**Product:** a running humanoid robot for road races

**Who needs it and why**
- University and company teams enter two-legged robots in half marathons. They need a machine that runs untethered by remote control and can be repaired between races.
- It carries nothing. The arms only swing.

**What it must do**
- Run on flat tarmac at 150 steps a minute, with 17 driven axes.
- Take a landing of 1,650 N on one foot, anywhere from under the ankle to 80 mm ahead of it.
- Last 500,000 landings on each leg.
- Run on 72 V, drawing 1,000 W on average, for at least 30 minutes on one battery. The pit crew changes the battery without tools.
- Stop safely: a button on the body and a radio command must each cut power to every drive. Restarting needs a deliberate act at the robot.

**Limits**
- Mass: 65 kg at most, with battery.
- Height: 2.2 m at most with legs straight and everything fitted, so that it stands in the team van.
- Outdoors: air up to 35 °C, splashes from a wet road.

**Must fit**
- The organiser's race number, 260 × 186 mm, on the front of the torso.
- The pit gantry, which lifts by two hooks.

**Business**
- Volume: 20 robots a year.
- Build cost: €60,000 each at most, bought parts included.
- Maker: a small precision machine shop. It can spend €5,000 in all on tooling, so there is no money for moulds or dies. Two fitters do all the assembly.

# The design

**What one landing asks of the leg**

The 1,650 N landing sizes most of the leg.

- Knee: in mid-stance the shin leans about 34°, so the ankle is 420 × sin 34° = 235 mm behind the knee. I allow 247 mm: 1,650 × 0.247 = 408 Nm.
- Ankle: 1,650 × 0.080 = 132 Nm.
- Hip roll: the foot lands under the body's middle, so the torque is the force times the hip's distance from the middle.

At 150 steps a minute a full stride takes 0.8 s. In my planned stride the ankle moves up to 45° in an eighth of that, or 450°/s. The knee reaches 400°/s.

**Hips close to the middle, motors high in the leg**

| Choice | Alternative | Why it loses |
|---|---|---|
| Hip pitch axes fall outward by 30° | Level axes | Half pelvis 46, drive 91 and cradle 71 put the hip 208 mm out: 343 Nm of roll torque. Canted, it is 180 mm out: 297 Nm |
| Knee drive 245 mm below the hip, with a link | Drive on the knee, at 425 mm | (425/245)² = 3 times the drive's inertia about the hip |
| Ankle drive 112 mm below the knee, with a rod | Drive on the ankle, at 420 mm | 14 times its inertia about the knee |
| Two planetary stages | One stage, 8:1 | 12 × 8 × 0.94 = 90 Nm at the knee |

The cant has a price: hip pitch also swings the leg sideways, and roll and yaw must correct it. Pitch, roll and yaw meet in one point.

**One drive design, seventeen times**

Complete joint modules would strain the €60,000. I buy motors, gear sets and bearings, and the shop turns the housings. The design comes in five sizes, each with a crossed roller bearing at its output.

| Axis | Needs, Nm | Peak: motor × ratio × 0.94 | Stride / no-load speed, °/s | Output bearing, kN |
|---|---|---|---|---|
| Hip pitch | not worked out | 12 × 29.3: 331 | 360 / 1,064 | 27.7 |
| Hip roll | 297 | 6.7 × 50.4: 317 | 80 / 607 | 20.9 |
| Hip yaw, waist | not worked out | 6.7 × 42.1: 265 | 160 (yaw) / 727 | 20.9 |
| Knee | 408 | 12 × 39.1: 441 | 400 / 798 | 27.7 |
| Ankle | 132 | 3.5 × 43.3: 142 | 450 / 749 | 8.36 |
| Arms | swing only | 1.2 × 30.25: 34 | 300 (shoulder pitch) / 754 | 3.83 |

The knee cannot use the hip pitch gears (331 Nm), nor the roll drive the yaw gears (265 Nm), so both are geared down further. The knee's motor lies round its gears. With its guard the drive is 84 mm deep, where the hip pitch layout with its cap takes 104.

At the knee's output two 6 mm hardened dowels on a 54 mm circle can carry the peak alone: 441 / 0.054 = 8.2 kN each, 289 MPa in shear. They press the crank's holes with 227 MPa, where 7075-T6 yields at about 500.

**Keeping the linkages off dead centre**

Knee crank and shin lever are both 55 mm, so the link works as a parallelogram. The knee bends 135°. I start the lever 22.5° from dead centre, and it ends 22.5° before the other. The effective arm is 55 mm near mid-stance and 21 mm at both ends. The link carries 408 / 0.055 = 7.4 kN in a landing and 441 / 0.021 = 21 kN at peak torque at the ends. Its bushes hold 48 kN. The knee drive's output bearing is weaker: it sits 40 mm from the link's plane, so 21 kN would load it with 21 × (1 + 2 × 40 / 85) = 41 kN, against 27.7. The controller must therefore keep the torque under 290 Nm at the ends of travel, and under 260 Nm at the stops 3° beyond, where the arm is 18.4 mm. A landing loads the bearing with 14 kN.

The ankle's levers are 48 mm, set so that 45° down and 35° up both leave 36.8 mm. The rod then carries 132 / 0.0368 = 3.6 kN, against 10 kN for its rod ends; what these bear 500,000 times is to be asked of their maker. It runs in the shin's middle plane, and its crank has a bearing on each side.

Polyurethane buffers stop every axis but the elbows 3° past its range.

**Thigh, shin and foot**

Two 10 mm plates, 40 mm apart, form the thigh, with the link between them. One plate shape serves both sides of both legs: 80 a year of one piece. Two 8 mm dowels tie both plates to the thigh head. The shin is 37.8 mm wide, with a 2.5 mm web and 7 mm flanges. The foot is a 6 mm plate, 270 mm long, under a 14 mm rib.

**What a shop without moulds can make**

The tooling budget rules out castings and moulded covers. Drilling jigs pay, because 20 robots need 340 drives.

| Pieces | Material | Process | What it asks of the shape |
|---|---|---|---|
| Drive housings, flanges, hubs, shields | 7075-T6 | turned | housing seats bored from behind |
| Pelvis, hip and leg links | 7075-T6 | milled | pockets open to a face, few set-ups |
| Upper arms, forearms | 6061-T6 | milled | flat plate outlines |
| Torso frame | 6061-T6 | laser-cut | flat plates, edges tapped |
| Knee, pivot, lever and rod pins | 42CrMo4 | turned, hardened, ground | plain round, head and circlip |
| Crank pin | 100Cr6 | turned, hardened, ground | plain; thigh plates shut it in |
| Covers, cable grips | PA12 | printed from powder | covers mostly 1.6 mm shells |
| Sole, grommets | rubber | laser-cut | flat outlines |

**Heat, power and stopping**

Only the hip pitch and knee drives have water jackets. Jackets on the other thirteen would add hoses across more joints, and cost. A pump and a radiator with two fans sit in the torso.

The pack holds 72 V × 10 Ah = 720 Wh, or 43 minutes at 1,000 W. It slides in from behind on two rails into a blind-mate socket, and two thumb screws hold it.

The stop button, radio relay, computer enable and brake resistor's cut-out are in series with the contactor's coil. After a stop, only the key's start position closes the contactor again.

**Cables and the order of building**

Supply and CAN share one cable, which loops from drive to drive: two branches to each leg, one to each arm and one to the waist. Grips and grommets take the pull before the plugs do.

1. Build each drive on the bench, mostly from behind.
2. Fit waist and hip pitch drives to the pelvis.
3. Work outward: cradle, roll drive, disc, then the complete leg.
4. Add torso frame, power board and cooler.
5. Fit covers, head and battery, then the arms.

For service, the thigh cover and the knee pin come off first, then the inner thigh plate and the link's upper pin; with the ankle's cable unplugged, that frees the lower leg.

**Check against the brief**

- 17 axes: met.
- 150 steps a minute: no-load speeds cover the stride's averages; speed under load to be tested.
- Landing: drive torque not shown yet. By calculation the knee has 441 against 408 Nm; roll, 317 against 297; ankle, 142 against 132. That is only 7 to 8% in hand, with 6% of gear loss assumed, so the losses are to be measured. Hip pitch has to be worked out from touch-down on, when the foot is well ahead of the hip, and yaw too; then both, and the structure, are to be tested.
- 500,000 landings: to be tested. With 5 mm flanges I estimate 157 MPa in the shin, where the hard-anodised alloy bears about 170. Fatigue strength scatters by more than these 8%, and a shin that breaks at a run throws the robot down, so the flanges are 7 mm thick. At the shin's waist, 42 mm deep, that raises the section modulus from 6.52 to 8.04 cm³: 157 × 6.52 / 8.04 = 127 MPa, with 34% in hand. That is the waist alone: the stress round the ankle crank's room, which cuts the shin open, must be worked out before release.
- 72 V: met. 30 minutes: 43 by calculation; the 1,000 W average is to be tested.
- Battery change without tools: met.
- Repair between races: to be timed, with the lower leg first.
- Stop and restart: met by the circuit. No joint has a brake, which saves mass, so a stopped robot collapses unless it is held. Each leg drive's board therefore shorts its motor's phases whenever its supply is gone, so that the legs fold slowly: a capacitor on the board keeps the bridge's lower switches on. What fall remains, from standing and from a run, is to be tested, and so is the short's braking torque, which no controller keeps within the knee's limits at the ends of travel. If it exceeds them, the knee drive needs a stronger output bearing.
- 65 kg: to be weighed. My first estimate is 50 kg; the sum of the pieces is nearer 57.
- 2.2 m: met, 1.96 m to the crest.
- Wet road: to be tested. Drive caps are sealed, but the torso has open vents and cable ways, so spray shields for its computer and contactor have to be added.
- 35 °C: to be tested. Before that, each drive's effective torque over a stride has to be set against its rating, which is 114 Nm for the roll drives, without water.
- Race number: met; four screws hold it. The front is flat for only 234 mm of its 260 mm width, so its side edges stand free.
- Gantry: load met, 65 kg at most on two M8 eyes, rated 140 kg each. They are 212 mm apart, with 19 mm holes; the buyer must still tell us the hooks' size and spacing.
- 20 a year with two fitters: assembly time to be tested.
- €60,000: not costed. Own housings, shared plates and four jackets serve it.
- €5,000 of tooling: not costed. Nothing needs a mould or die.

Other weak spots:
- The ankle holds only 1,000 N at 142 mm ahead of its pin. The gait must land mid-foot and lift the foot flat, without a toe push.
- Full knee torque at either end of travel would overload the drive's output bearing, so it depends on the controller's limit.
- The knee guard stands 26 mm out of the thigh cover and takes the side falls; how hard a fall it bears isn't worked out yet.
- The thigh's cable and hose loops lack the slack to follow the leg from stop to stop, and could tear: that need is missed. How long they must be, and where their slack can hang clear of the legs, has to be worked out before release, then tried over full travel. The model still has the short loops.

design.py (build123d, millimetres) builds the pieces and their assembly, and ends with product, the parts list, where each made piece names the folder of its shop programs. Its other words: bodies: what moves as one, the first standing still; joins: how the copies of a body hold; joints: a tree, each at 0 in the pose drawn; loops: pins that close a linkage; couples: gears, screws, belts and cables; cables: drawn only; order: each copy with the way it comes from, and how far; show: about six seconds of the product at work; yearly: how many are made in a year; spec: the ratings, loads, sizes and flows of such a product; drives: what moves each axis; tools: tool points with their payload; balances: it walks, flies, swims or balances. Part 1 of 5:

FILE: design.py
"""Running humanoid with 17 driven axes. x is its left, -y is forward, z is up."""

import math
from collections import defaultdict
from dataclasses import dataclass, replace
from functools import cache, partial

from build123d import *


# ---- Skeleton
PELVIS_Z = 902  # where the two hip pitch axes cross
CANT = 30  # each hip pitch axis falls outward by this angle
HIP_REACH = 208  # along it to the hip's centre, where pitch, roll and yaw axes meet
THIGH, SHIN, ANKLE_H = 425, 420, 56
SHOULDER_Z, UPPER_ARM, FOREARM = 1405, 240, 216
TWIST = 40  # the elbow's axis is turned inward
SIDES = {1: "left", -1: "right"}

# Angles count from standing straight; forward, outward and bent are positive.
POSE = {
    1: {"hip pitch": 6, "hip roll": -5, "hip yaw": 8, "knee": 80, "ankle": -6, "shoulder pitch": 8, "shoulder roll": 28, "elbow": 98},
    -1: {"hip pitch": 39, "hip roll": -18, "hip yaw": -27, "knee": 50, "ankle": 9, "shoulder pitch": -46, "shoulder roll": 30, "elbow": 45},
}
RANGE = {"waist": (-45, 45), "hip pitch": (-45, 100), "hip roll": (-25, 25), "hip yaw": (-30, 30), "knee": (0, 135), "ankle": (-45, 35),
         "shoulder pitch": (-90, 90), "shoulder roll": (0, 90), "elbow": (0, 130)}
OVERRUN = 3  # a joint meets its buffered stop this far past its range

# ---- Screws and fits, by thread size. Screws in metal are set with medium thread locker
PITCH = {2: 0.4, 2.5: 0.45, 3: 0.5, 4: 0.7, 5: 0.8, 6: 1, 8: 1.25}
CLEARANCE = {2: 2.4, 2.5: 2.9, 3: 3.4, 4: 4.5, 5: 5.5, 6: 6.6}
HEAD = {2: 3.8, 2.5: 4.5, 3: 5.5, 4: 7, 5: 8.5, 6: 10}
COUNTERBORE = {2: 4.5, 2.5: 5.5, 3: 6.5, 4: 8, 5: 10, 6: 11}
SUNK_HEAD = 2.24  # ISO 10642 head over thread diameter
REAMED = 0.2  # what a reamer takes out of a blind hole
SUNK_UNDER = 0.4  # a countersunk head lies this far under a round face
SLIP, BOND, SEAT_PLAY, PRESS, TIGHT, LEAD_IN = 0.03, 0.06, 0.16, 0.02, 0.04, 0.5
JOURNAL_FIT = 0.01  # k5, in a ball bearing
KNEE_BUSH, LINK_BUSH, ANKLE_BUSH, ANKLE_BUSH_L = 23, 18, 14, 8  # seats of wrapped bushes, ISO 3547
KEYS = {12: (4, 1.8, 2), 7: (2, 1, 1)}  # DIN 6885, by shaft: width, depth in the hub, and how many
CIRCLIPS = {8: (7.6, 0.8, 1.5), 12: (11.5, 1, 1.8), 16: (15.2, 1, 2.2), 20: (19, 1.2, 2.6)}  # DIN 471, by shaft: groove, thickness, and width of the back


# ---- Drives: one design in four sizes, and a flat one for the knee. z runs from the output flange's face back into the drive
def circle_of(diameter, angles):
    return [Rot(0, 0, angle) * Pos(diameter / 2, 0, 0) for angle in angles]


@dataclass(frozen=True)
class Motor:
    od: float
    stack: float
    length: float  # over both end windings
    gap_d: float
    bore: float
    rim: float
    slots: int
    poles: int
    torque: float
    peak: float
    rpm: int  # at 72 V
    grams: tuple  # stack, windings, rotor


@dataclass(frozen=True)
class Bearing:
    bore: float
    od: float
    width: float
    name: str
    grams: tuple  # outer ring, inner ring


@dataclass(frozen=True)
class Wave:
    """The spring that preloads a rotor's bearings. Fitted, each is stressed to between 850 and 1,050 MPa."""
    bore: float
    od: float
    strip: float
    waves: int
    free: float
    newtons: int


@dataclass(frozen=True)
class BoltCircle:
    m: float
    circle: float
    count: int

    @property
    def places(self):
        return circle_of(self.circle, [(k + 0.5) * 360 / self.count for k in range(self.count)])


@dataclass(frozen=True)
class Pins:
    """Dowels in a housing's front, to lock it to its link or to carry the buffers of its stops."""
    d: float
    length: float
    proud: float
    circle: float
    spread: float  # angle between them
    buffer: float = 0

    angles = property(lambda p: (0, p.spread, -p.spread))


@dataclass(frozen=True)
class SeatDowels:
    """Two dowels through a shield, which lock the housing to the link that carries it."""
    d: float
    length: float
    proud: float
    angle: float


@dataclass(frozen=True)
class Jacket:
    """A sleeve that closes a ring channel round the stator, with two ports."""
    name: str
    step: float  # where the housing widens behind its nose
    bores: tuple  # the front one is smaller, so that the ports pass its O-ring without touching it
    o_rings: tuple  # bore and z of each
    channel: tuple  # diameter, from, to
    port_z: float
    port_angle: float

    od = property(lambda j: j.bores[1] + 4)
    band = property(lambda j: j.bores[1] + 11)
    ports = property(lambda j: [Rot(0, 0, angle) * sideways(j.band / 2 - 0.5, 0, j.port_z) for angle in (0, j.port_angle)])


@dataclass(frozen=True)
class Gears:
    """Two planetary stages in one ring gear. Each pair gives the output stage first."""
    name: str
    module: float
    ring: int
    suns: tuple
    planets: tuple
    faces: tuple
    grams: tuple  # ring, carriers, sun

    pitch_d = property(lambda g: g.module * g.ring)
    sun_d = property(lambda g: [g.module * teeth for teeth in g.suns])
    ratio = property(lambda g: math.prod(1 + g.ring / teeth for teeth in g.suns))


@dataclass(frozen=True)
class Plug:
    """Two power contacts and a CAN pair in one keyed body. The cable leaves its hood straight or at the side."""
    name: str
    width: float
    thickness: float
    hood: float  # what stands out of the socket
    nose: float
    pitch: float  # of the power contacts
    pole_d: float  # their holes in the board


@dataclass(frozen=True)
class Socket:
    """For one plug, or for two side by side, so that supply and CAN loop on to the next drive. Lying, its mouth looks along x."""
    name: str
    plug: Plug
    length: float
    height: float
    halves: tuple = (1, -1)
    upright: bool = False

    pitch = property(lambda s: (s.plug.thickness if s.upright else s.plug.width) + 0.5)
    width = property(lambda s: s.pitch * len(s.halves))
    mouth_z = property(lambda s: s.height if s.upright else s.height - s.plug.thickness / 2)

    def mouth(self, half):
        y = half * self.pitch / 2
        return Pos(0, y, self.mouth_z) if self.upright else sideways(self.length / 2, y, self.mouth_z)

    def pins(self, half):
        """Plus, minus, CAN high and CAN low."""
        y, step, end = half * self.pitch / 2, self.plug.pitch, self.length / 2 - 3
        if self.upright:
            return [(end, y), (end - step, y), (-end, y + 1), (-end, y - 1)]
        return [(-end, y + step / 2), (-end, y - step / 2), (2, y + 1), (2, y - 1)]

    @property
    def poles(self):
        return [pin for half in self.halves for pin in self.pins(half)[:2]]


@dataclass(frozen=True)
class Driver:
    name: str
    d: float
    screws: BoltCircle
    socket: Socket
    socket_r: float
    lead_r: float  # where the motor's leads come through the shield
    lead_step: float
    lead_d: float

    @property
    def leads(self):
        """The three phases, then the twin lead of the thermistor in the winding."""
        return circle_of(2 * self.lead_r, [LEAD_ANGLE + k * self.lead_step for k in (-1, 0, 1, 2)])

    @property
    def bushes(self):
        """Set a little outward, toward the windings that the leads come from."""
        return [lead * Pos(0.35 * self.lead_d, 0, 0) for lead in self.leads]


@dataclass(frozen=True)
class Drive:
    name: str
    od: float
    nose: float  # diameter of the front, round bearing and gears
    motor: Motor
    main: Bearing
    seal: tuple  # bore, outside, width
    gears: Gears
    rotor_bearing: Bearing
    wave: Wave
    ring_od: float
    ring_screws: BoltCircle  # from the front, into the ring gear's rim
    ring_screw_l: float
    ring_dowels: tuple  # diameter, length, angles
    shank: float  # of the input sun
    key_l: float  # of its seat in the rotor's hub
    pilot: float
    output: BoltCircle
    output_screw: tuple  # length, and what it grips of the link
    output_dowels: tuple  # at every how many places, length, and what stands in the link
    pins: Pins
    rear: BoltCircle
    shield: float
    driver: Driver
    front: BoltCircle | None = None  # without it, the drive is mounted through its shield
    seat_dowels: SeatDowels | None = None
    jacket: Jacket | None = None
    grip_angle: float = 0  # of a cable grip's own two screws, to each side of the socket

    flat = False
    dowel_places = property(lambda d: d.output.places[::d.output_dowels[0]])
    screw_places = property(lambda d: [p for k, p in enumerate(d.output.places) if k % d.output_dowels[0]])
    bearing_z = property(lambda d: d.seal[2] + 2)
    carrier_z = property(lambda d: d.bearing_z + JOURNAL)
    ring_z = property(lambda d: d.bearing_z + d.main.width)
    ring_head_z = property(lambda d: PROUD + d.ring_screws.m + 0.5)
    rim_end = property(lambda d: d.ring_z + 2 * d.ring_screws.m - 0.5)
    input_z = property(lambda d: d.ring_z + CARRIER_LIP + d.gears.faces[0] + 2.2)
    ring_end = property(lambda d: d.ring_z + sum(d.gears.faces) + 7)
    winding_z = property(lambda d: d.ring_end + 1)
    stack_z = property(lambda d: d.winding_z + (d.motor.length - d.motor.stack) / 2)
    winding_end = property(lambda d: d.winding_z + d.motor.length)
    spring_z = property(lambda d: d.winding_end - WAVE_T)
    web = property(lambda d: [(d.winding_z + d.spring_z + k * d.key_l) / 2 for k in (-1, 1)])
    housing_end = property(lambda d: d.winding_end + 1 + SPIGOT)
    collar_z = property(lambda d: d.housing_end - 3 * d.rear.m - 3)
    length = property(lambda d: d.housing_end + d.shield)
    floor_z = property(lambda d: d.length - SPIGOT)
    board_z = property(lambda d: d.floor_z + PAD_T)
    socket_seat = property(lambda d: Pos(d.driver.socket_r, 0, d.board_z + BOARD_T))
    plug_z = property(lambda d: d.board_z + BOARD_T + d.driver.socket.mouth_z)
    cap_d = property(lambda d: d.driver.d + 4)
    grip_places = property(lambda d: circle_of(d.rear.circle, (-d.grip_angle, d.grip_angle)))


@dataclass(frozen=True)
class FlatDrive(Drive):
    """Its motor lies round the gears, on a cup. The rotor runs in one bearing in the ring gear's back wall and one in the shield."""
    flat = True
    winding_z = property(lambda d: d.rim_end - 1)
    sun_bearing_z = property(lambda d: d.ring_end - 1)
    spring_z = property(lambda d: d.sun_bearing_z + SUN_BEARING.width + SHIM[2] + d.key_l)
    web = property(lambda d: [d.spring_z - d.key_l, d.spring_z])
    floor_z = property(lambda d: d.spring_z + STEEL_GAP)


PROUD, JOURNAL, SPIGOT, PILOT_H = 1, 3, 1.5, 2  # output over the housing; flange in its bearing; shield in the housing; pilot in the link
CLAMP_GAP, CARRIER_LIP = 0.15, 2.4  # flange and ring gear stop short by the gap, so that their screws pinch the output bearing's rings
AIR_GAP, ROD_D, EFFICIENCY = 0.6, 3, 0.94
PAD_T, PAD_FREE, PAD_HOLE, SPACER_D, BOARD_T, CAP_H, CAP_WALL, WELL_WALL, WELL_SILL = 4, 4.5, 24, 5, 1.6, 14.5, 1.6, 1.2, 0.8
LEAD_ANGLE, BUSH_BORE, BUSH_D, BUSH_L = 240, 2, 3, 4.5  # a bush's diameters count over its lead's
FIN_PITCH, FIN_GAP = 5, 3
RING_MAGNET_D, MAGNET_H, STEEL_GAP = 18, 2, 3  # the steel sun ends this far short of the output's magnet
ROTOR_MAGNETS = {12: ("Leg rotor magnet", 14), 7: ("Arm rotor magnet", 10)}  # by shaft: name and poles
WAVE_T = 1  # a wave spring's fitted height
SHIELD_SCREW, SHIELD_SCREW_ANGLES = (2, 8), (90, 270)  # close a drive that is mounted through its shield
LEG_DOWELS, ARM_DOWELS = SeatDowels(4, 16, 4.5, 45), SeatDowels(3, 12, 4, 67.5)
LEG_PLUG = Plug("Leg plug", 16, 8.2, 13, 7.5, 7.2, 2.7)  # body and contacts of the XT60
ARM_PLUG = Plug("Arm plug", 15, 6, 11, 6, 5, 1.8)  # XT30 (2+2)
TWIN_SOCKET = Socket("Leg bus socket", LEG_PLUG, 16, 9.2)
SINGLE_SOCKET = replace(TWIN_SOCKET, name="Single bus socket", halves=(0,))
ARM_SOCKET = Socket("Arm bus socket", ARM_PLUG, 15, 9, upright=True)
PLUG_WAY, PLUG_FLOOR = 35, 4  # a link's slot for two leg plugs, and what it leaves over the drive's shield
LEG_DRIVER = Driver("Leg", 80, BoltCircle(2.5, 70, 3), TWIN_SOCKET, 28, 36.8, 10, 2)
ANKLE_DRIVER = Driver("Ankle", 64, BoltCircle(2.5, 56, 3), SINGLE_SOCKET, 19, 28.8, 12, 1.5)
ARM_DRIVER = Driver("Arm", 45, BoltCircle(2.5, 38, 3), ARM_SOCKET, 13.5, 20, 14, 1)

# Water jackets
HIP_JACKET = Jacket("Water jacket", 36, (122.5, 125), ((120, 40), (122, 67.5)), (120, 43, 64), 53, 120)
KNEE_JACKET = Jacket("Knee water jacket", 21, (146.5, 148.5), ((144, 24.5), (146, 42.3)), (144, 27, 39.5), 33.5, 90)
JACKET_Z, JACKET_LIP, BAND_W, JACKET_PLAY = 24.5, 126, 16, 0.12
JACKET_SCREW, JACKET_SCREW_Z, JACKET_SCREW_ANGLE = (3, 6), 29.5, 15
KNEE_JACKET_FLANGE, KNEE_JACKET_SCREWS, KNEE_PORT = 2.5, BoltCircle(3, 131, 4), 22.5  # the upper port leans back by this angle
O_RING_CORD, O_GROOVE_W, O_GROOVE_DEPTH = 1.5, 2, 1.15
PORT_THREAD, PORT_PITCH, PORT_SPOT, HOSE_D = 9.73, 0.907, 16, 8  # G1/8
ELBOW_AXIS, ELBOW_REACH = 15, 23.5

LARGE = Drive("Large", 132, 120, Motor(115, 25, 38, 87, 72, 2.8, 24, 28, 4.3, 12, 5200, (549, 370, 367)),
              Bearing(70, 100, 13, "crossed roller bearing 70 x 100 x 13, one-piece rings, 27.7 kN", (200, 150)), (80, 90, 5),
              Gears("Large", 0.9, 105, (27, 21), (4, 3), (12, 6), (330, 480, 30)), Bearing(50, 65, 7, "thin ball bearing 50 x 65 x 7, shielded", (27, 24)),
              Wave(50.2, 56, 0.5, 5, 1.9, 130), ring_od=114, ring_screws=BoltCircle(4, 107, 6), ring_screw_l=20, ring_dowels=(4, 26, (60, 180, 300)), shank=12, key_l=16, pilot=40,
              output=BoltCircle(6, 54, 8), output_screw=(25, 6), output_dowels=(4, 24, 6), pins=Pins(6, 22, 6, 109, 125, 10),
              rear=BoltCircle(4, 123.5, 8), shield=4.5, driver=LEG_DRIVER, front=BoltCircle(4, 110, 8), seat_dowels=LEG_DOWELS, jacket=HIP_JACKET)
MEDIUM = Drive("Medium", 116, 102, Motor(100, 15, 27, 75, 62, 2.5, 24, 28, 2.4, 6.7, 5100, (255, 250, 177)),
               Bearing(50, 80, 13, "crossed roller bearing 50 x 80 x 13, one-piece rings, 20.9 kN", (157, 113)), (60, 70, 5),
               Gears("Medium", 0.8, 100, (24, 14), (4, 3), (9, 5), (210, 255, 25)), Bearing(40, 52, 7, "thin ball bearing 40 x 52 x 7, shielded", (17, 15)),
               Wave(40.2, 44.8, 0.45, 5, 1.7, 115), ring_od=97, ring_screws=BoltCircle(4, 89, 6), ring_screw_l=20, ring_dowels=(4, 26, (60, 180, 300)), shank=12, key_l=11, pilot=22,
               output=BoltCircle(6, 37, 8), output_screw=(25, 6), output_dowels=(4, 24, 6), pins=Pins(6, 22, 6, 91, 120, 10),
               rear=BoltCircle(4, 108, 8), shield=3.5, driver=LEG_DRIVER, seat_dowels=LEG_DOWELS, grip_angle=34)
ANKLE = Drive("Ankle", 82, 72, Motor(70, 18, 28, 51, 40, 2, 18, 20, 1.25, 3.5, 5400, (161, 110, 117)),
              Bearing(30, 55, 10, "crossed roller bearing 30 x 55 x 10, one-piece rings, 8.36 kN", (71, 49)), (38, 48, 4),
              Gears("Ankle", 0.6, 90, (22, 12), (4, 3), (14, 6), (135, 140, 8)), Bearing(20, 32, 7, "thin ball bearing 20 x 32 x 7, shielded", (11, 7)),
              Wave(20.2, 24.8, 0.3, 3, 1.8, 37), ring_od=68, ring_screws=BoltCircle(3, 61, 6), ring_screw_l=16, ring_dowels=(3, 20, (60, 180, 300)), shank=12, key_l=12, pilot=11,
              output=BoltCircle(4, 22, 8), output_screw=(20, 4), output_dowels=(2, 24, 8), pins=Pins(5, 16, 5, 64, 120),
              rear=BoltCircle(3, 76, 4), shield=3, driver=ANKLE_DRIVER, front=BoltCircle(4, 64, 4), grip_angle=22)
SMALL = Drive("Small", 62, 54, Motor(50, 14, 22, 35, 26, 1.6, 18, 20, 0.42, 1.2, 3800, (69, 43, 49)),
              Bearing(25, 41, 8, "crossed roller bearing 25 x 41 x 8, one-piece rings, 3.83 kN", (29, 21)), (30, 37, 4),
              Gears("Small", 0.5, 72, (16, 16), (4, 4), (5, 3), (60, 45, 9)), Bearing(12, 21, 5, "ball bearing 12 x 21 x 5, shielded", (4, 2)),
              Wave(12.2, 15.4, 0.2, 3, 1.45, 19), ring_od=49, ring_screws=BoltCircle(2, 45.5, 3), ring_screw_l=14, ring_dowels=(2.5, 16, (90, 270)), shank=7, key_l=10, pilot=8,
              output=BoltCircle(3, 17, 6), output_screw=(16, 3), output_dowels=(6, 16, 3), pins=Pins(3, 12, 4, 47, 120, 6),
              rear=BoltCircle(3, 56, 4), shield=3, driver=ARM_DRIVER, seat_dowels=ARM_DOWELS, grip_angle=24)
# A landing of 1,650 N asks 408 N m of the knee in mid-stance, and 297 N m of the hip's roll drive, 180 mm off the middle: both have lower gears than their size
KNEE = FlatDrive(**vars(LARGE) | dict(name="Knee", od=153, motor=Motor(140, 18, 28, 118, 108, 2.5, 36, 32, 4.3, 12, 5200, (397, 265, 253)),
                                      gears=replace(LARGE.gears, name="Knee", suns=(27, 15)), rotor_bearing=ANKLE.rotor_bearing, wave=Wave(26.4, 31.6, 0.4, 3, 1.9, 50),
                                      key_l=12.5, rear=BoltCircle(3, 146.5, 8), shield=3, seat_dowels=None, jacket=KNEE_JACKET))
ROLL = replace(MEDIUM, gears=Gears("Roll", 0.7, 114, (30, 12), (4, 3), (13, 8), (245, 320, 27)))
SIZES = {d.name: d for d in (LARGE, KNEE, MEDIUM, ANKLE, SMALL)}
SUN_BEARING, SHIM = Bearing(12, 24, 6, "ball bearing 12 x 24 x 6, sealed", (7, 4)), (12.1, 16, 0.5)
CUP_WALL, CUP_WEB, KNEE_DECK_D, KNEE_DECK_T, KNEE_HOLLOW = 2, 3, 124, 4, (38, 116)  # the shield's deck carries the board, and is hollow between these diameters
GUARD_ROOM, GUARD_T, GUARD_WALL, GUARD_TAIL, GUARD_GRIP = 16, 2, 2.5, 58.5, 12
GUARD_SCREW_R, GUARD_SCREW_ANGLES = 46, (30, 125, -125, -30)

# ---- Cables, with FEP insulation: 2 x 4, 2 x 2.5 and 2 x 1 mm2, each with a CAN pair; light leads. The battery's are single cores of 16 mm2
FEED, LINK, ARM_LINK, SIGNAL = 8, 7, 4.5, 3
PINCH, GRIP_L, GRIP_FOOT, GRIP_POST, GROMMET_T, PLUG_ROOM = 0.3, 8, 4, 7.4, 6, 2  # what a grip or grommet takes off a cable's diameter

# ---- Pelvis and hips
PELVIS_FACE, PELVIS_TOP, PELVIS_BOTTOM, PELVIS_DEPTH = 46, 28, -84, 155
PELVIS_ROOM, PELVIS_ROOM_DEPTH, PELVIS_BORE, PELVIS_BORE_DEPTH = (88, 96, 24), 76, 94, 16
PELVIS_POCKET, PELVIS_POCKET_DEPTH, STAR_Z, STAR = ((33, 3), (0, -54)), 25, -14, (46, 15)
HIP_FLANGE_D, HIP_SCREW_R, HIP_SCREW_ANGLES = 155, 72.5, (20, 40, 140, 160, 200, 220, 320, 340)
HIP_CABLE_WAY, HIP_GROMMET_Y = 38, 71
WAIST_PLATE_D, WAIST_PLATE_T, WAIST_SCREW_R, WAIST_SCREW_ANGLES = 138, 8, 63, (60, 90, 120, -60, -90, -120)
WAIST_WINDOW = (47, 26)  # radius and width
IMU, IMU_Y, IMU_HOLES, IMU_WAY = (32, 16, 8), 35, 24, (12, -5)  # its lead's hole: diameter, height
ROLL_FACE = 42  # from the hip's centre forward to the roll drive's output
HIP_PAD = HIP_REACH - PELVIS_FACE - LARGE.length  # from the hip's centre to the pitch drive's output
HIP_PAD_W, HIP_PAD_FRONT, HIP_CRADLE_T = 84, 38, 8
SADDLE_BORE, SADDLE_BORE_AT = 12, (-55.5, 38)  # lighten the cradle
DISC_D, DISC_T, DISC_BACK, DISC_HUB, DISC_RECESS, DISC_TAIL = 142, 14, 60, 64, 52, (58, 30)
DISC_POCKET_R, DISC_POCKET_DEPTH, DISC_HORN = (31, 68), 11.5, (47, 45, 7)  # the horn's place, by radius and angle, and its size
HIP_COVER_T, HIP_COVER_RING, HIP_COVER_SCREWS = 3, 56, [(k * 46, -42) for k in SIDES]
SHELF_Z, SHELF_T, SHELF_R, HEEL_W, HEEL_T, HEEL_TOP, HEEL_GRIP = -74, 12, 62, 84, 16, -36, 7
HEEL_SCREWS = [(x, -44) for x in (-31, 0, 31)] + [(x, -67) for x in (-9, 9)]
HEEL_DOWEL, HEEL_DOWELS = (8, 24), [(k * 30, -57) for k in SIDES]  # carry the roll torque
YAW_GROMMET_Y, YAW_GROMMET_H = 56, 10.5

# ---- Thigh
YAW_FACE = SHELF_Z - MEDIUM.length
THIGH_GAP, PLATE_T, HEAD_T, HEAD_L, LUG_H, LUG_FROM = 40, 10, 12, 114, 14, 26
LUG_SCREWS_Y, LUG_SCREW_Z = (-46, -33, 33, 46), YAW_FACE - HEAD_T - LUG_H / 2
LUG_DOWEL, LUG_DOWEL_Y, LUG_DOWEL_Z = (8, 60), (HEAD_L - LUG_H) / 2, LUG_SCREW_Z - 12  # through both plates and a lug, to carry the leg's bending
KNEE_DRIVE_Z, KNEE_SEAT, KNEE_BORE, PLATE_R, KNEE_EYE, PLATE_WAIST_Z = -245, 2, 92, 65, 28, -345
HEAD_WING = (8, 48)  # round the yaw stop's slot: offset and radius
POST_AT, POST_D, POST_SEAT, POST_BUFFER, POST_GRIP = -340, 16, 2, 20, 6
THIGH_WINDOW = [(0, 43 - THIGH, 10), (0, 32 - THIGH, 14)]  # lightens the plate, well below the cover's screws
KNEE_CRANK, KNEE_LEVER_ANGLE, LINK_T, LINK_EYE, LINK_W, LINK_BOW = 55, 22.5, 12, 16, 22, 11
LINK_FLUTE, CLEVIS_BRIDGE = (12, 3.5), [(36, -23, 9), (52, -27, 9)]
KNEE_PIN, KNEE_PIN_BORE, LINK_PIN, LINK_PIN_BORE, PIN_L, WASHER_T = 20, 15, 16, 10, 36, 1
KNEE_FACE = THIGH_GAP / 2 + PLATE_T - KNEE_SEAT - PROUD
KNEE_CRANK_T = KNEE_FACE - LINK_T / 2 - 0.5
# Rows of a shell: z, x from and to, y from and to, corner radius
THIGH_ROWS = [(-150, -33, 72, -68, 60, 18), (-172, -33, 82, -78, 60, 18), (-235, -34, 85, -84, 60, 18), (-330, -34, 79, -82, 60, 18),
              (-410, -33, 73, -72, 60, 18), (-450, -32, 68, -54, 60, 18)]
COVER_BACK, COVER_WALL, COVER_NOTCH_Z, COVER_SCREW_Z = -14, 1.6, -368, -356

# ---- Shin and foot
SHIN_W, SHIN_HEAD, SHIN_WAIST, SHIN_WAIST_Z, ANKLE_EYE, SHIN_WEB, SHIN_FLANGE = 37.8, 22, 21, -200, 15, 2.5, 7
SHIN_POCKET = [(-1, -36, 16), (-1, -52, 16)]  # on both sides, between the knee and the ankle drive
ANKLE_CLOCK = 180  # the ankle drive's socket looks to the rear
ANKLE_DRIVE_Z, ANKLE_RING, ANKLE_SEAT, ANKLE_WALL_X, ANKLE_BORE = -112, 41, 0.9, 12.5, 42
KNEE_SLOT_Z, FORK_W, FORK_H, STOP_LUG = -14, 20.2, 38, 12
LEVER_CLIP_ROOM = (24, 2.6)  # the lever pin's circlip and head are sunk, to pass between the thigh plates
ANKLE_STOP, ANKLE_STOP_PIN, ANKLE_BUFFER, RIB_HORN = 23.5, 8, 12, (23, 15, 4)  # the horns' place, by radius and angle past the stop, and their size
ANKLE_CRANK, ANKLE_LEVER_ANGLE, ANKLE_PIN, PUSH_ROD_D = 48, 5, 12, 12
CLEVIS_W, CLEVIS_GAP, CLEVIS_EYE, PIN_HEAD = 23, 12.1, 11, (3, 1.5)  # the fork at each end of the push rod; a pin's head, over its diameter and high
CRANK_NECK, CRANK_HUB, CRANK_HOLLOW, CRANK_FLOOR, CRANK_ROOT = 38, 44, 32, 10, 20
CRANK_WAIST = (37, 11.5, 40)  # clears the rod's lock nut: place, half width and radius
CRANK_BEARING = Bearing(40, 52, 7, "thin ball bearing 40 x 52 x 7, sealed, 5.5 kN static", (17, 15))
CRANK_CAP_R, CRANK_CAP_T, CRANK_CAP_CIRCLE, CRANK_CAP_GRIP = 38, 8.7, 65, 4.5
CRANK_CAP_SCREWS, CRANK_CAP_DOWELS, CRANK_CAP_DOWEL = (-77, 0, 77), (-61, 61), (4, 16)  # angles from the front
RIB_T, RIB_TOE, RIB_HEEL, RIB_SCREWS_Y = 14, -112, 60, (-98, -74, -50, 0, 45)
RIB_HUB, RIB_NOTCH = (26, 18), (30.5, -13, 5.5)  # the hub's diameter and width; the hollow between the rear horn and the fork
FOOT_T, SOLE_T = 6, 5
FOOT_OUTLINE = [(0, -147, 28), (23, -120, 28), (18, -60, 35), (58, 22, -30), (0, 67, 28), (-58, 22, -30), (-18, -60, 35), (-23, -120, 28)]
# Rod ends, ISO 12240-4 series K
ROD_END_D = 8  # bore in the ball (H7)
ROD_END_TH = 8  # thread
ROD_END_PITCH = 1.25  # thread pitch
ROD_END_B = 12  # ball width
ROD_END_C = 9  # eye width
ROD_END_HEAD = 24  # eye diameter
ROD_END_BALL = 15.88  # ball diameter
ROD_END_H = 42  # ball's centre to the end of the stud
ROD_END_TL = 25  # thread length
ROD_END_FREE = 28  # ball's centre to the push rod
ANKLE_FACE = SHIN_W / 2 - ANKLE_SEAT - PROUD
ROD_PIN_GRIP, PIVOT_PIN_GRIP = CLEVIS_W - PIN_HEAD[1], SHIN_W + 0.4  # from a pin's head to its circlip
KNEE_PIN_GRIP, LEVER_PIN_GRIP = THIGH_GAP + 2 * PLATE_T + 0.4, SHIN_W - PIN_HEAD[1] - LEVER_CLIP_ROOM[1]
PUSH_ROD_L = SHIN + ANKLE_DRIVE_Z - 2 * ROD_END_FREE

# ---- Arms
SHOULDER_POST, ARM_FACE, ARM_PAD, ARM_PAD_W, ARM_PAD_FRONT, ARM_CRADLE_T = 19, 30, 40, 40, 18, 6
POST_DOWEL_L = 32  # through the shoulder post into the side plate
ARM_T, ARM_TOP, ARM_END, ARM_RECESS, ARM_DOWEL = 24, 29, 30, 25, 10
FOREARM_T, FOREARM_EYE, FOREARM_W, FOREARM_BAR = 8, 23, 20, 200
SLEEVE_FROM, SLEEVE_D, SLEEVE_WALL = 62, 52, 1.6

# ---- Torso frame and what it carries
FRAME_W, FRAME_D, SIDE_T, CROSS_T, PANEL_T = 200, 160, 6, 8, 3
WAIST_FACE = PELVIS_Z + PELVIS_TOP + WAIST_PLATE_T
BASE_Z = WAIST_FACE + MEDIUM.length
DECK_Z, TOP_Z, CROSS_SCREWS_Y = 1142, 1440, (-60, 0, 60)
FRAME_TOP, INNER_W = TOP_Z + CROSS_T, FRAME_W - 2 * SIDE_T
EDGE_X = (FRAME_W - SIDE_T) / 2
SHOULDER_FACE = FRAME_W / 2 + SHOULDER_POST + SMALL.length
PANEL_SCREWS_Z, BACK_PANEL_Z = (1050, 1175, 1420), 1160
BELLY_SCREWS_Z, VEST_SCREWS_Z = (1082, 1244), (1292, 1390)
SIDE_WINDOWS = [(1082, 132, 106), (1296, 132, 138), (1180, 132, 46)]  # height of the middle, width, height
RAIL, RAIL_X, RAIL_SCREWS_Y = 14, 86, (-50, 40)
BATTERY, BATTERY_FLANGE, BATTERY_SOCKET = (184, 142, 105), 6, (60, 24, 18)
BATTERY_Z = BASE_Z + CROSS_T + RAIL
BATTERY_PAD, BATTERY_PAD_AT = (8, 24, 3), (83, -44)  # the foam is squeezed to 2, in the pack's last 30 mm of travel
BATTERY_NOSE, BAY_PLAY, FINGER_ROOM, THUMB_COLLAR = 4, (1, 3), 42, 22  # the pack's chamfered nose leads it in; play at the sides, and above and below
FAN, FAN_T, FAN_HOLES, FAN_Z = 120, 25, 105, (1236, 1356)
RADIATOR = (120, 30, 274)
POWER_BOARD, POWER_Z, STANDOFF = (150, 100), 1225, 15
POWER_POSTS = [(k * 70, y) for k in SIDES for y in (-45, 45)] + [(0, -45)]  # the fifth backs the minus terminal
# On the power board, as seen from behind: x, y and angle
LEG_SOCKETS, WAIST_SOCKET = {k: (-k * 66.5, 21.5, 90 + k * 90) for k in SIDES}, (-45, -41.5, -90)
ARM_SOCKETS = {k: (-k * 66.5, -29, 90 - k * 90) for k in SIDES}
POWER_SOCKETS = {TWIN_SOCKET: list(LEG_SOCKETS.values()), SINGLE_SOCKET: [WAIST_SOCKET], ARM_SOCKET: list(ARM_SOCKETS.values())}
TERMINAL, TERMINAL_PINS, TERMINAL_PIN_D, TERMINALS = (12, 12, 10), 5.8, 2.6, {"minus": (-12, -43), "plus": (40, 20)}
PLUGS = {"stop": (-58, 42), "pump": (-46.5, 42), "bus": (-22.5, 42), "computer": (0, 42), "radio": (12, 42), "upper fan": (24, 42), "lower fan": (33, 42),
         "coil": (45, 42), "key": (59, 42), "brake": (65, -1), "cut-out": (49, -17), "logic": (16, -43)}
COMPUTER, COMPUTER_HOLES, COMPUTER_Z = (110, 100, 40), (90, 80), 1355
PUMP, PUMP_AT, TANK, SPOUT = (62, 62, 38), (52, -12), (50, 110), 6
CONTACTOR, CONTACTOR_AT, UNIT_HOLES = (46, 40, 48), (-56, -12), 30
RADIO, RADIO_Y = (64, 36, 18), 50
MANIFOLD, MANIFOLD_Z, MANIFOLD_PITCH, MANIFOLD_HOLES = (22, 96, 24), 1214, 18, 84
COMB, COMB_Z, COMB_SCREWS_Y = (27, 78, 8), 1025, (19, 37)
COMB_HOSES, COMB_CABLES = [(8, y) for y in (10, 28, 46, 64)], [(21, 54), (21, 69)]  # out from the side plate, and back
LIFT_AT, EAR_W, LIFT_ROOM = (106, 38), 24, (46, 32)  # clear of the head; the room's width, and what it leaves a hook behind the eye
STOP_AT, KEY_AT = (122, 1190), (-122, 1190)
RESISTOR, RESISTOR_HOLES, RESISTOR_LUG, FILLER_X = (70, 20, 14), 62, 3, 48
ARM_WAY, ARM_WAY_AT = (24, 50, 10), (52, SHOULDER_Z - 3)
NECK_D, NECK_BORE, NECK_SCREWS = 42, 22, BoltCircle(4, 32, 3)

# ---- Covers
SHELL_WALL, SEAM = 1.6, 0.3
BELLY_ROWS = [(1005, -106, 106, -91, 91, 24), (1018, -124, 124, -99, 99, 26), (1040, -142, 142, -104, 104, 29), (1066, -147, 147, -106, 106, 30)]
VEST_Z, BAND_TOP, BAND = 1261, 1324, (304, 224, 36)
VEST_ROWS = [(1320, -148, 148, -109, 109, 38), (1380, -148, 148, -108, 108, 40), (1432, -147, 147, -104, 104, 42), (1460, -143, 143, -96, 96, 42),
             (1478, -131, 131, -84, 84, 38), (1487, -113, 113, -68, 68, 32)]
YOKE_W, YOKE_Z, YOKE_SCREWS = 100, 1406, (25, 1426)
CHEST_PANEL, CHEST_PANEL_Z, CHEST_PANEL_Y = (143, 66, 3), 1368, -108
BIB, BIB_Z = (260, 186, 1), 1163
VENT, VENT_PITCH, DUCT_Z = (104, 6), 12, (1172, 1420)
HEAD_ROWS = [(1495, -54, 54, -62, 46, 28), (1506, -66, 66, -72, 62, 32), (1532, -75, 75, -77, 78, 36), (1585, -78, 78, -78, 86, 37), (1640, -77, 77, -77, 84, 38)]
HEAD_FLOOR, FACE, FACE_Z, FACE_T = 4, (132, 122, 38), 1577, 2
EYE_AT, EYE_D, LENS_D, FACE_SEAT, MOUTH, MOUTH_Z = (32, 1590), (38, 50), 28, -75, (26, 13), 1552
HAT_ROWS = [(1626, -83, 83, -83, 90, 42), (1650, -82, 82, -82, 89, 50), (1674, -70, 70, -68, 77, 56), (1691, -47, 47, -44, 54, 43), (1700, -19, 19, -15, 25, 17)]
BRIM_W, BRIM_L, BRIM_Z, BRIM_T, HAT_SCREW_Z = 180, 152, (1618, 1655), 4, 1633
CREST_ROWS = [(1699, 42, 32, 38, 16), (1745, 54, 42, 36, 13), (1800, 62, 56, 23, 9), (1853, 60, 72, 5, 4)]  # z, centre, half axes


# ---- Sketches and features
def frame(origin, z, x):
    return Location(Plane(origin=origin, x_dir=x, z_dir=z))


def polar(radius, angle):
    return radius * math.cos(math.radians(angle)), radius * math.sin(math.radians(angle))


FLIP = Rot(180, 0, 0)


def belt(wheels):
    """An outline that runs anticlockwise round wheels (x, y, radius): a negative radius is a hollow, 0 a corner."""
    lines = []
    for (xa, ya, ra), (xb, yb, rb) in zip(wheels, wheels[1:] + wheels[:1]):
        way = math.atan2(yb - ya, xb - xa) - math.asin((rb - ra) / math.hypot(xb - xa, yb - ya))
        out = Vector(math.sin(way), -math.cos(way))
        lines.append(Edge.make_line(Vector(xa, ya) + out * ra, Vector(xb, yb) + out * rb))
    arcs = [Edge.make_tangent_arc(a @ 1, a % 1, b @ 0) for a, b in zip(lines, lines[1:] + lines[:1]) if (a @ 1 - b @ 0).length > 1e-4]
    return Face(Wire(lines + arcs))


def both_sides(half):
    """The wheels of an outline's right half, and their mirror images."""
    return half + [(-x, y, r) for x, y, r in half[::-1] if x]


def section(corners):
    """Half the section of a turned piece: corners (diameter, z), or (diameter, z, chamfer)."""
    spots, points = [Vector(c[0] / 2, 0, c[1]) for c in corners], []
    for k, corner in enumerate(corners):
        beside = (spots[k - 1], spots[(k + 1) % len(spots)])
        points += [spots[k] + (p - spots[k]).normalized() * corner[2] for p in beside] if len(corner) > 2 else [spots[k]]
    return Face(Wire.make_polygon(points))


def sink(diameter, depth, start=0):
    """A round hole down from the current places."""
    with Locations((0, 0, -start)):
        Cylinder(diameter / 2, depth, align=(Align.CENTER, Align.CENTER, Align.MAX), mode=Mode.SUBTRACT)


def boss(diameter, height, start=0):
    with Locations((0, 0, start)):
        Cylinder(diameter / 2, height, align=(Align.CENTER, Align.CENTER, Align.MIN))


def block(x, y, z, mode=Mode.ADD):
    """A box between the limits x, y and z."""
    with Locations((sum(x) / 2, sum(y) / 2, sum(z) / 2)):
        Box(abs(x[1] - x[0]), abs(y[1] - y[0]), abs(z[1] - z[0]), mode=mode)


def tap(m, depth):
    """A blind thread, drilled two pitches deeper."""
    sink(m, depth)
    sink(m - PITCH[m], depth + 2 * PITCH[m])


def ream(d, depth):
    """A blind dowel hole, drilled 1 deeper."""
    sink(d, depth)
    sink(round(d) - REAMED, depth + 1)


def counterbore(m, depth, grip):
    """Room for a cap screw that grips the last millimetres of depth."""
    sink(CLEARANCE[m], depth)
    if depth > grip:
        sink(COUNTERBORE[m], depth - grip)


def countersink(m, depth, under=0):
    sink(CLEARANCE[m], depth)
    radius = SUNK_HEAD * m / 2 + under
    Cone(m / 2, radius, radius - m / 2, align=(Align.CENTER, Align.CENTER, Align.MAX), mode=Mode.SUBTRACT)


def output_holes(drive, thickness):
    """Pilot bore, dowel holes and screw holes of a link that lies under z = 0, against a drive's output."""
    m, grip = drive.output.m, drive.output_screw[1]
    sink(drive.pilot, thickness)
    with Locations(*drive.dowel_places):
        sink(m + PRESS, thickness)
    with Locations(*[p * Pos(0, 0, -thickness) * FLIP for p in drive.screw_places]):
        counterbore(m, thickness, grip)


def rear_dowel_places(drive, turns=(0, 180)):
    return circle_of(drive.rear.circle, [drive.seat_dowels.angle + turn for turn in turns])


def rear_holes(drive, thickness):
    """Down from z = 0: room for a drive's cap, and for the screws and dowels that go through its shield."""
    sink(drive.cap_d + 1, thickness)
    with Locations(*drive.rear.places):
        sink(CLEARANCE[drive.rear.m], thickness)
    with Locations(*rear_dowel_places(drive)):
        sink(drive.seat_dowels.d + PRESS, thickness)


def plug_way(thickness, reach):
    """Down from z = 0: the slot along x in which a drive's plugs lie."""
    block((0, reach), (-PLUG_WAY / 2, PLUG_WAY / 2), (PLUG_FLOOR - thickness, 0), Mode.SUBTRACT)


def travel(axis_name):
    """From stop to stop."""
    return RANGE[axis_name][0] - OVERRUN, RANGE[axis_name][1] + OVERRUN


def stop_way(circle, buffer, first, last, beyond=0):
    """Room for a buffer whose centre swings between two angles; it meets the ends. beyond opens the way outward."""
    radius, spare = circle / 2, math.degrees(1 / circle)
    arcs = [Edge.make_circle(r, start_angle=first + spare, end_angle=last - spare) for r in (radius, radius + beyond)]
    path = Wire([*arcs, *(Edge.make_line(arcs[0] @ t, arcs[1] @ t) for t in (0, 1))] if beyond else arcs[:1])
    return Face(path.offset_2d((buffer + 1) / 2))


def eased(rows, count=14):
    """Rows at even steps along the surface, on curves that pass through the given ones and never overshoot."""
    steps = [math.hypot(b[0] - a[0], max(abs(v - u) for u, v in zip(a[1:5], b[1:5]))) for a, b in zip(rows, rows[1:])]
    rates = [[(v - u) / h for u, v in zip(a, b)] for a, b, h in zip(rows, rows[1:], steps)]
    slopes = [rates[0], *([2 * p * q / (p + q) if p * q > 0 else 0 for p, q in zip(a, b)] for a, b in zip(rates, rates[1:])), rates[-1]]
    out = []
    for i in range(count):
        s, k = i * sum(steps) / (count - 1), 0
        while k < len(steps) - 1 and s > steps[k]:
            s, k = s - steps[k], k + 1
        t, h = s / steps[k], steps[k]
        out.append([(1 + 2 * t) * (1 - t) ** 2 * a + t * (1 - t) ** 2 * h * p + t * t * (3 - 2 * t) * b + t * t * (t - 1) * h * q
                    for a, b, p, q in zip(rows[k], rows[k + 1], slopes[k], slopes[k + 1])])
    return out


def slice_of(row, inset=0):
    z, x0, x1, y0, y1, r = row
    corners = ((x1 - r, y0 + r), (x1 - r, y1 - r), (x0 + r, y1 - r), (x0 + r, y0 + r))
    return Pos(0, 0, z) * belt([(x, y, r - inset) for x, y in corners])


def skin(rows, inset=0, first=0, last=0):
    """The sections of a shell's outside or, with inset, of its room. first and last move the end sections along z."""
    rows = eased(rows)
    near = [(rows[max(k - 1, 0)], rows[min(k + 1, len(rows) - 1)]) for k in range(len(rows))]
    steep = [min(math.hypot(1, max(abs(v - u) for u, v in zip(a[1:5], b[1:5])) / (b[0] - a[0])), 3.5) for a, b in near]
    moves = [first + (last - first) * (row[0] - rows[0][0]) / (rows[-1][0] - rows[0][0]) for row in rows]
    return [Pos(0, 0, move) * slice_of(row, inset * s) for row, s, move in zip(rows, steep, moves)]


def rounded(width, height, radius):
    x, y = width / 2 - radius, height / 2 - radius
    return belt([(x, -y, radius), (x, y, radius), (-x, y, radius), (-x, -y, radius)])


def oval(width, height):
    return Face(Wire([Edge.make_ellipse(width / 2, height / 2)]))


def upright(y, x=0, z=0, way=-1):
    """A place on a face that looks forward (way -1) or back (1)."""
    return frame((x, y, z), (0, way, 0), (-way, 0, 0))


def sideways(x, y=0, z=0, way=1):
    """A place on a face that looks toward +x (way 1) or -x."""
    return frame((x, y, z), (way, 0, 0), (0, way, 0))


# ---- Drives: made pieces
def jacket_screw_places(diameter, count=3):
    return [Rot(0, 0, JACKET_SCREW_ANGLE + k * 360 / count) * sideways(diameter / 2, 0, JACKET_SCREW_Z) for k in range(count)]


def on_front(places):
    """On a housing's front, looking out of it."""
    return [Pos(0, 0, PROUD) * p * FLIP for p in places]


def ring_dowel_places(d):
    return circle_of(d.ring_screws.circle, d.ring_dowels[2])


def groove(outside, root, z, width):
    return [(outside, z), (root, z), (root, z + width), (outside, z + width)]


def o_groove(bore, z):
    return groove(bore - JACKET_PLAY, bore - 2 * O_GROOVE_DEPTH, z - O_GROOVE_W / 2, O_GROOVE_W)


def housing(d):
    """Every seat is bored from behind: seal, output bearing, ring gear, stator, shield. The shield fits at every quarter turn."""
    if j := d.jacket:
        (front, rear), (root, first, last) = (bore - JACKET_PLAY for bore in j.bores), j.channel
        grooves = [o_groove(bore, z) for bore, (_, z) in zip(j.bores, j.o_rings)]
        flank = [(d.nose, j.step), (front, j.step, 0.7), *grooves[0], (front, first), (root, first),
                 (root, last), (rear, last, LEAD_IN), *grooves[1], (rear, d.collar_z), (d.od, d.collar_z)]
    else:
        count = int((d.collar_z - d.ring_end + 3) // FIN_PITCH)
        fins = [d.collar_z - FIN_GAP - k * FIN_PITCH for k in range(count)][::-1]
        flank = [(d.nose, fins[0] - 2), (d.od, fins[0] - 2), *(c for z in fins for c in groove(d.od, d.motor.od + 5, z, FIN_GAP))]
    step, quarters = d.ring_z + 0.3 - CLAMP_GAP, range(0, 360, 90)
    room = [(d.motor.od - 3, d.stack_z), (d.motor.od - 3, d.winding_z - 1), (d.ring_od, d.winding_z - 1, 0.3)] if d.flat else [(d.ring_od, d.stack_z)]
    with BuildPart() as part:
        revolve(section([(d.seal[1], PROUD, LEAD_IN), (d.nose, PROUD, LEAD_IN if d.front else 1), *flank, (d.od, d.housing_end, LEAD_IN),
                         (d.motor.od + BOND, d.housing_end, 0.3), (d.motor.od + BOND, d.stack_z), *room, (d.ring_od, step),
                         (d.main.od + SLIP, step, 0.3), (d.main.od + SLIP, d.bearing_z), (d.seal[1], d.bearing_z)]), Axis.Z)
        with Locations((0, 0, d.housing_end)):
            with Locations(*d.rear.places):
                tap(d.rear.m, 2.5 * d.rear.m + 0.5)
            if dowels := d.seat_dowels:
                with Locations(*rear_dowel_places(d, quarters)):
                    ream(dowels.d - PRESS, dowels.length - dowels.proud - d.shield)
            if d is ANKLE:
                with Locations(*[Rot(0, 0, ANKLE_CLOCK) * p for p in d.grip_places]):
                    tap(3, 8)
            if not d.front:
                with Locations(*circle_of(d.rear.circle, quarters)):
                    tap(SHIELD_SCREW[0], SHIELD_SCREW[1] - 2)
        with Locations(*on_front(d.ring_screws.places)):
            counterbore(d.ring_screws.m, step - PROUD, step - d.ring_head_z)
        with Locations(*on_front(ring_dowel_places(d))):
            sink(d.ring_dowels[0] - PRESS, step - PROUD)
        with Locations(*on_front(circle_of(d.pins.circle, d.pins.angles))):
            ream(d.pins.d - PRESS, d.pins.length - d.pins.proud)
        if d.front:
            with Locations(*on_front(d.front.places)):
                tap(d.front.m, 2.5 * d.front.m + 0.5)
        if d.flat:  # the jacket goes on for a left or a right leg
            with Locations(*[Pos(0, 0, j.step) * p * FLIP for p in replace(KNEE_JACKET_SCREWS, count=8).places]):
                sink(JACKET_SCREW[0], d.winding_z - j.step)
        elif d.jacket:
            with Locations(*jacket_screw_places(d.nose, 6)):
                sink(JACKET_SCREW[0], (d.nose - d.ring_od) / 2 + 1)
    return part.part


def output_flange(d):
    with BuildPart() as part:
        revolve(section([(0, -PILOT_H), (d.pilot - SLIP, -PILOT_H, LEAD_IN), (d.pilot - SLIP, 0), (d.seal[0], 0, LEAD_IN), (d.seal[0], d.bearing_z, LEAD_IN),
                         (d.main.bore + PRESS, d.bearing_z), (d.main.bore + PRESS, d.carrier_z - CLAMP_GAP, 0.3), (0, d.carrier_z - CLAMP_GAP)]), Axis.Z)
        with Locations((0, 0, d.carrier_z)):
            sink(ROD_D + SLIP, d.carrier_z + PILOT_H)
            with Locations(*d.dowel_places):
                sink(d.output.m - PRESS, d.carrier_z)
            with Locations(*d.screw_places):
                sink(CLEARANCE[d.output.m], d.carrier_z)
    return part.part


def keys(d, z, play=0, mode=Mode.ADD):
    """The input sun's keys, or their ways. At peak torque their flanks press the hub with less than 70 MPa."""
    width, depth, count = KEYS[d.shank]
    for k in list(SIDES)[:count]:
        block((k * (d.shank / 2 - 1), k * (d.shank / 2 + depth - play)), (-width / 2, width / 2), z, mode)


def rotor_hub(d):
    """A tube with a bearing in each end, and between them a long seat that is keyed and bonded to the input sun. The rings are bonded too: warm, the hub outgrows a press fit."""
    width, ring, seat = d.rotor_bearing.width, d.rotor_bearing.od + SLIP, d.motor.bore - BOND
    front, back, waist = d.winding_z, d.spring_z, d.rotor_bearing.od - 2.5
    with BuildPart() as part:
        revolve(section([(ring, front, 0.3), (d.motor.bore + 3, front), (d.motor.bore + 3, d.stack_z - 2), (seat, d.stack_z - 2), (seat, back, LEAD_IN),
                         (ring, back, 0.3), (ring, back - width), (waist, back - width), (waist, d.web[1]), (d.shank + BOND, d.web[1], 0.3),
                         (d.shank + BOND, d.web[0], 0.3), (waist, d.web[0]), (waist, front + width), (ring, front + width)]), Axis.Z)
        keys(d, d.web, mode=Mode.SUBTRACT)
        if d.driver is LEG_DRIVER:  # lightening holes
            with Locations(*[Pos(0, 0, d.web[1]) * p for p in circle_of(round(0.66 * waist), range(30, 360, 60))]):
                sink(round(waist / 4), d.key_l)
    return part.part


@cache
def make_knee_rotor_hub():
    """A cup that reaches forward round the ring gear. Its boss is keyed and bonded to the input sun, and carries the rear bearing."""
    d, dome = KNEE, SUN_BEARING.od + 8
    front, floor, seat, room, journal = d.rim_end + 1, d.ring_end + 0.5, d.motor.bore - BOND, d.motor.bore - 2 * CUP_WALL, d.rotor_bearing.bore + JOURNAL_FIT
    shoulder = d.spring_z - d.rotor_bearing.width
    with BuildPart() as part:
        revolve(section([(room, front, 0.3), (d.motor.bore + 3, front), (d.motor.bore + 3, d.stack_z - 2), (seat, d.stack_z - 2), (seat, floor + CUP_WEB, LEAD_IN),
                         (dome + 2 * CUP_WEB, floor + CUP_WEB), (dome + 2 * CUP_WEB, d.web[0] + CUP_WEB, 1), (journal + 3.5, d.web[0] + CUP_WEB), (journal + 3.5, shoulder),
                         (journal, shoulder), (journal, d.floor_z, LEAD_IN), (d.shank + BOND, d.floor_z, 0.3), (d.shank + BOND, d.web[0], 0.3),
                         (dome, d.web[0]), (dome, floor), (room, floor)]), Axis.Z)
        keys(d, (d.web[0], d.floor_z), mode=Mode.SUBTRACT)
    return part.part


def hip_screw_places():
    return [Pos(*polar(HIP_SCREW_R, angle), 0) for angle in HIP_SCREW_ANGLES]


def end_shield(d, flanged=False):
    """Carries the rotor's rear bearing on a stub, and the driver board in a recess. On the hip it is also the drive's foot."""
    bearing, od = d.rotor_bearing, HIP_FLANGE_D if flanged else d.od
    face, stub = d.housing_end - SPIGOT, d.spring_z - bearing.width
    hollow = max(bearing.bore - 6, d.shank + 2)
    with BuildPart() as part:
        revolve(section([(hollow, stub), (bearing.bore - 0.01, stub, 0.3), (bearing.bore - 0.01, d.winding_end), (d.wave.od, d.winding_end),
                         (d.wave.od, face), (d.motor.od + BOND + PRESS, face, 0.3), (d.motor.od + BOND + PRESS, d.housing_end), (od, d.housing_end),
                         (od, d.length, LEAD_IN), (d.cap_d + 0.5, d.length), (d.cap_d + 0.5, d.floor_z), (hollow, d.floor_z)]), Axis.Z)
        with Locations((0, 0, d.length)):
            with Locations(*d.rear.places):
                if flanged:
                    countersink(d.rear.m, d.shield)
                else:
                    sink(CLEARANCE[d.rear.m], d.shield)
            if flanged:
                with Locations(*hip_screw_places()):
                    sink(CLEARANCE[5], d.shield)
            if not d.front:
                with Locations(*circle_of(d.rear.circle, SHIELD_SCREW_ANGLES)):
                    countersink(SHIELD_SCREW[0], d.shield, 0.1)
            if d.seat_dowels:
                with Locations(*rear_dowel_places(d)):
                    sink(d.seat_dowels.d + PRESS, d.shield)
            if d is ANKLE:
                with Locations(*d.grip_places):
                    sink(CLEARANCE[3], d.shield)
        with Locations((0, 0, d.floor_z)):
            with Locations(*d.driver.screws.places):
                sink(d.driver.screws.m, d.shield)
            with Locations(*d.driver.bushes):
                sink(d.driver.lead_d + BUSH_D + 0.1, d.shield)
    return part.part

def guard_screw_places():
    return circle_of(2 * GUARD_SCREW_R, GUARD_SCREW_ANGLES)


@cache
def make_knee_end_shield():
    """Its deck carries the driver board and the guard; the motor's leads run in the hollow under it."""
    d, seat = KNEE, KNEE.rotor_bearing.od + SLIP
    face, spigot, lip = d.housing_end - SPIGOT, d.motor.od + BOND + PRESS, d.spring_z + WAVE_T
    with BuildPart() as part:
        revolve(section([(seat, face, 0.3), (spigot, face, 0.3), (spigot, d.housing_end), (d.od, d.housing_end), (d.od, d.length, LEAD_IN), (KNEE_DECK_D, d.length),
                         (KNEE_DECK_D, d.floor_z, LEAD_IN), (PAD_HOLE, d.floor_z), (PAD_HOLE, lip), (seat, lip)]), Axis.Z)
        revolve(tube(*KNEE_HOLLOW, face, d.floor_z - KNEE_DECK_T), Axis.Z, mode=Mode.SUBTRACT)
        with Locations(*[Pos(0, 0, d.length) * p for p in d.rear.places]):
            sink(CLEARANCE[d.rear.m], d.shield)
        with Locations((0, 0, d.floor_z)):
            for places, size in ((d.driver.screws.places, d.driver.screws.m), (d.driver.bushes, d.driver.lead_d + BUSH_D + 0.1), (guard_screw_places(), 3)):
                with Locations(*places):
                    sink(size, KNEE_DECK_T)
    return part.part


def encoder_rod(d):
    """Brings the output's angle back through the hollow suns to the board."""
    with BuildPart() as part:
        boss(ROD_D, d.floor_z)
    return part.part


def driver_board(b):
    with BuildPart() as part:
        boss(b.d, BOARD_T)
        with Locations((0, 0, BOARD_T)):
            with Locations(*b.screws.places):
                sink(2.7, BOARD_T)
            with Locations(*b.leads):
                sink(b.lead_d + 0.3, BOARD_T)
            with Locations(*[(b.socket_r + x, y) for x, y in b.socket.poles]):
                sink(b.socket.plug.pole_d, BOARD_T)
    return part.part


def thermal_pad(b):
    """As cut; the board squeezes it to the height of its spacers."""
    with BuildPart() as part:
        boss(b.d, PAD_FREE)
        with Locations((0, 0, PAD_FREE)):
            sink(PAD_HOLE, PAD_FREE)
            with Locations(*[p * Pos(2, 0, 0) for p in b.screws.places]):
                Box(SPACER_D + 5, SPACER_D + 1, 2 * PAD_FREE, mode=Mode.SUBTRACT)
            with Locations(*circle_of(2 * b.lead_r + 3, [LEAD_ANGLE + b.lead_step / 2])):
                Box(11 + b.lead_d, 2 * polar(b.lead_r, 1.5 * b.lead_step)[1] + b.lead_d + 5, 2 * PAD_FREE, mode=Mode.SUBTRACT)
    return part.part


def drive_cap(b):
    """Its three posts press the board onto the spacers. Its rim on the shield, and the closed well round the socket, are bedded in silicone."""
    d, board_top = b.d + 4, PAD_T + BOARD_T
    near, far, half = b.socket_r - b.socket.length / 2 - SEAM, b.socket_r + b.socket.length / 2 + SEAM, b.socket.width / 2 + SEAM
    with BuildPart() as part:
        revolve(section([(0, CAP_H - CAP_WALL), (d - 2 * CAP_WALL, CAP_H - CAP_WALL), (d - 2 * CAP_WALL, 0), (d, 0), (d, CAP_H, 1), (0, CAP_H)]), Axis.Z)
        block((near - WELL_WALL, d / 2), (-half - WELL_WALL, half + WELL_WALL), (board_top, CAP_H - 1))
        revolve(tube(0, d, 0, CAP_H), Axis.Z, mode=Mode.INTERSECT)
        with Locations(*b.screws.places):
            boss(7.5, CAP_H - 1 - board_top, board_top)
            block((0, (d - b.screws.circle) / 2 - 1), (-3, 3), (board_top, CAP_H - 1))
            with Locations((0, 0, CAP_H)):
                sink(CLEARANCE[2.5], CAP_H - board_top)
                sink(5, CAP_H - board_top - 3.4)
        block((near, far), (-half, half), (board_top, CAP_H), Mode.SUBTRACT)
        block((near, d), (-half, half), (board_top + WELL_SILL, CAP_H), Mode.SUBTRACT)
    return part.part


@cache
def make_knee_guard():
    """A metal cap over board, sockets and plugs, which takes a fall on the side to the drive's shield. The cables leave by a grommet in its tail."""
    room, height, half = LEG_DRIVER.d + 3, GUARD_ROOM + GUARD_T, PLUG_WAY / 2
    drum, ears = (0, 0, room / 2 + GUARD_WALL), [(*polar(GUARD_SCREW_R, angle), 5) for angle in GUARD_SCREW_ANGLES[1:3]]
    with BuildPart() as part:
        extrude(belt([(GUARD_TAIL - 3, -half, 3), (GUARD_TAIL - 3, half, 3), drum, ears[0], drum, ears[1], drum]), height)
        with Locations((0, 0, GUARD_ROOM)):
            sink(room, GUARD_ROOM)
        block((0, GUARD_TAIL), (0.5 - half, half - 0.5), (0, GUARD_ROOM), Mode.SUBTRACT)
        with Locations(*[Pos(0, 0, height) * p for p in guard_screw_places()]):
            counterbore(3, height, GUARD_GRIP)
    return part.part


def cable_exit(socket, half, side=0):
    """Where the cable leaves a plug's hood, with z along it: straight, or at the side 1 or -1."""
    p = socket.plug
    return socket.mouth(half) * (Pos(0, side * p.thickness / 2, p.hood - p.thickness / 2) * Rot(-side * 90, 0, 0) if side else Pos(0, 0, p.hood))


def axial_exit(d, half):
    return d.socket_seat * cable_exit(d.driver.socket, half, 0 if d.driver.socket.upright else 1)


def loop_grip_height(d, ring):
    """In the steps of the screws' lengths."""
    return 5 * round((axial_exit(d, 1).position.Z + PLUG_ROOM + GRIP_L - d.length - ring) / 5)


def loop_grip(d, ring, cable):
    """A bridge on a cradle's ring of that thickness, on two screws of its own. Two cables leave it along the axis, so that a swinging loop pulls on it and not on its plug."""
    top, posts, (x, y, _) = loop_grip_height(d, ring), [(p.position.X, p.position.Y, GRIP_POST / 2) for p in d.grip_places], axial_exit(d, 1).position
    with BuildPart() as part:
        with Locations(*d.grip_places):
            boss(GRIP_POST, top - GRIP_L)
        with Locations((0, 0, d.floor_z + CAP_H + 1 - d.length - ring)):
            sink(d.cap_d + 2 * SEAM, CAP_H)
        extrude(Pos(0, 0, top - GRIP_L) * belt(posts), GRIP_L)
        block((x - cable / 2 - 1, max(x + cable / 2 + 5, posts[0][0])), (-y - cable / 2 - 2.5, y + cable / 2 + 2.5), (top - GRIP_L, top))
        with Locations((x, y, top), (x, -y, top)):
            sink(cable - PINCH, GRIP_L)
            block((-cable, 0), (0.6 - cable / 2, cable / 2 - 0.6), (-GRIP_L, 0), Mode.SUBTRACT)
        with Locations(*[Pos(0, 0, top) * p for p in d.grip_places]):
            sink(CLEARANCE[3], top)
    return part.part


def grommet(outline, holes):
    """holes: x, y, cable. Slit from each to the edge, so that it goes over a cable that has its plugs."""
    with BuildPart() as part:
        extrude(outline, GROMMET_T)
        for x, y, cable in holes:
            with Locations((x, y, GROMMET_T)):
                sink(cable - PINCH, GROMMET_T)
                block((-0.25, 0.25), (0, 40), (-GROMMET_T, 0), Mode.SUBTRACT)
    return part.part


@cache
def make_knee_grommet():
    x, y = TWIN_SOCKET.pitch / 2, KNEE.plug_z - KNEE.floor_z
    return grommet(Pos(0, GUARD_ROOM / 2) * rounded(PLUG_WAY - 1, GUARD_ROOM, 1), [(x, y, FEED), (-x, y, LINK)])


ANKLE_JAW = ANKLE_DRIVER.socket_r + SINGLE_SOCKET.length / 2 + LEG_PLUG.hood + PLUG_ROOM / 2


@cache
def make_ankle_cable_grip():
    """Stands on the shield, on two screws of its own, just behind the plug."""
    d, height, half = ANKLE, ANKLE.plug_z - ANKLE.length, LINK / 2 + 4
    feet = [(p.position.X, p.position.Y, GRIP_POST / 2) for p in d.grip_places]
    with BuildPart() as part:
        extrude(belt([feet[0], (ANKLE_JAW + GRIP_L, -half, 0), (ANKLE_JAW + GRIP_L, half, 0), feet[1]]), GRIP_FOOT)
        block((ANKLE_JAW, ANKLE_JAW + GRIP_L), (-half, half), (0, height + 5))
        with Locations((0, 0, GRIP_FOOT)):
            sink(d.cap_d + 1, GRIP_FOOT)
            with Locations(*d.grip_places):
                sink(CLEARANCE[3], GRIP_FOOT)
        with Locations(sideways(ANKLE_JAW + GRIP_L, 0, height)):
            sink(LINK - PINCH, GRIP_L)
            block((0.6 - LINK / 2, LINK / 2 - 0.6), (0, LINK), (-GRIP_L, 0), Mode.SUBTRACT)
    return part.part


@cache
def make_roll_cable_grip():
    return loop_grip(ROLL, HIP_CRADLE_T, LINK)


@cache
def make_arm_cable_grip():
    return loop_grip(SMALL, ARM_CRADLE_T, ARM_LINK)
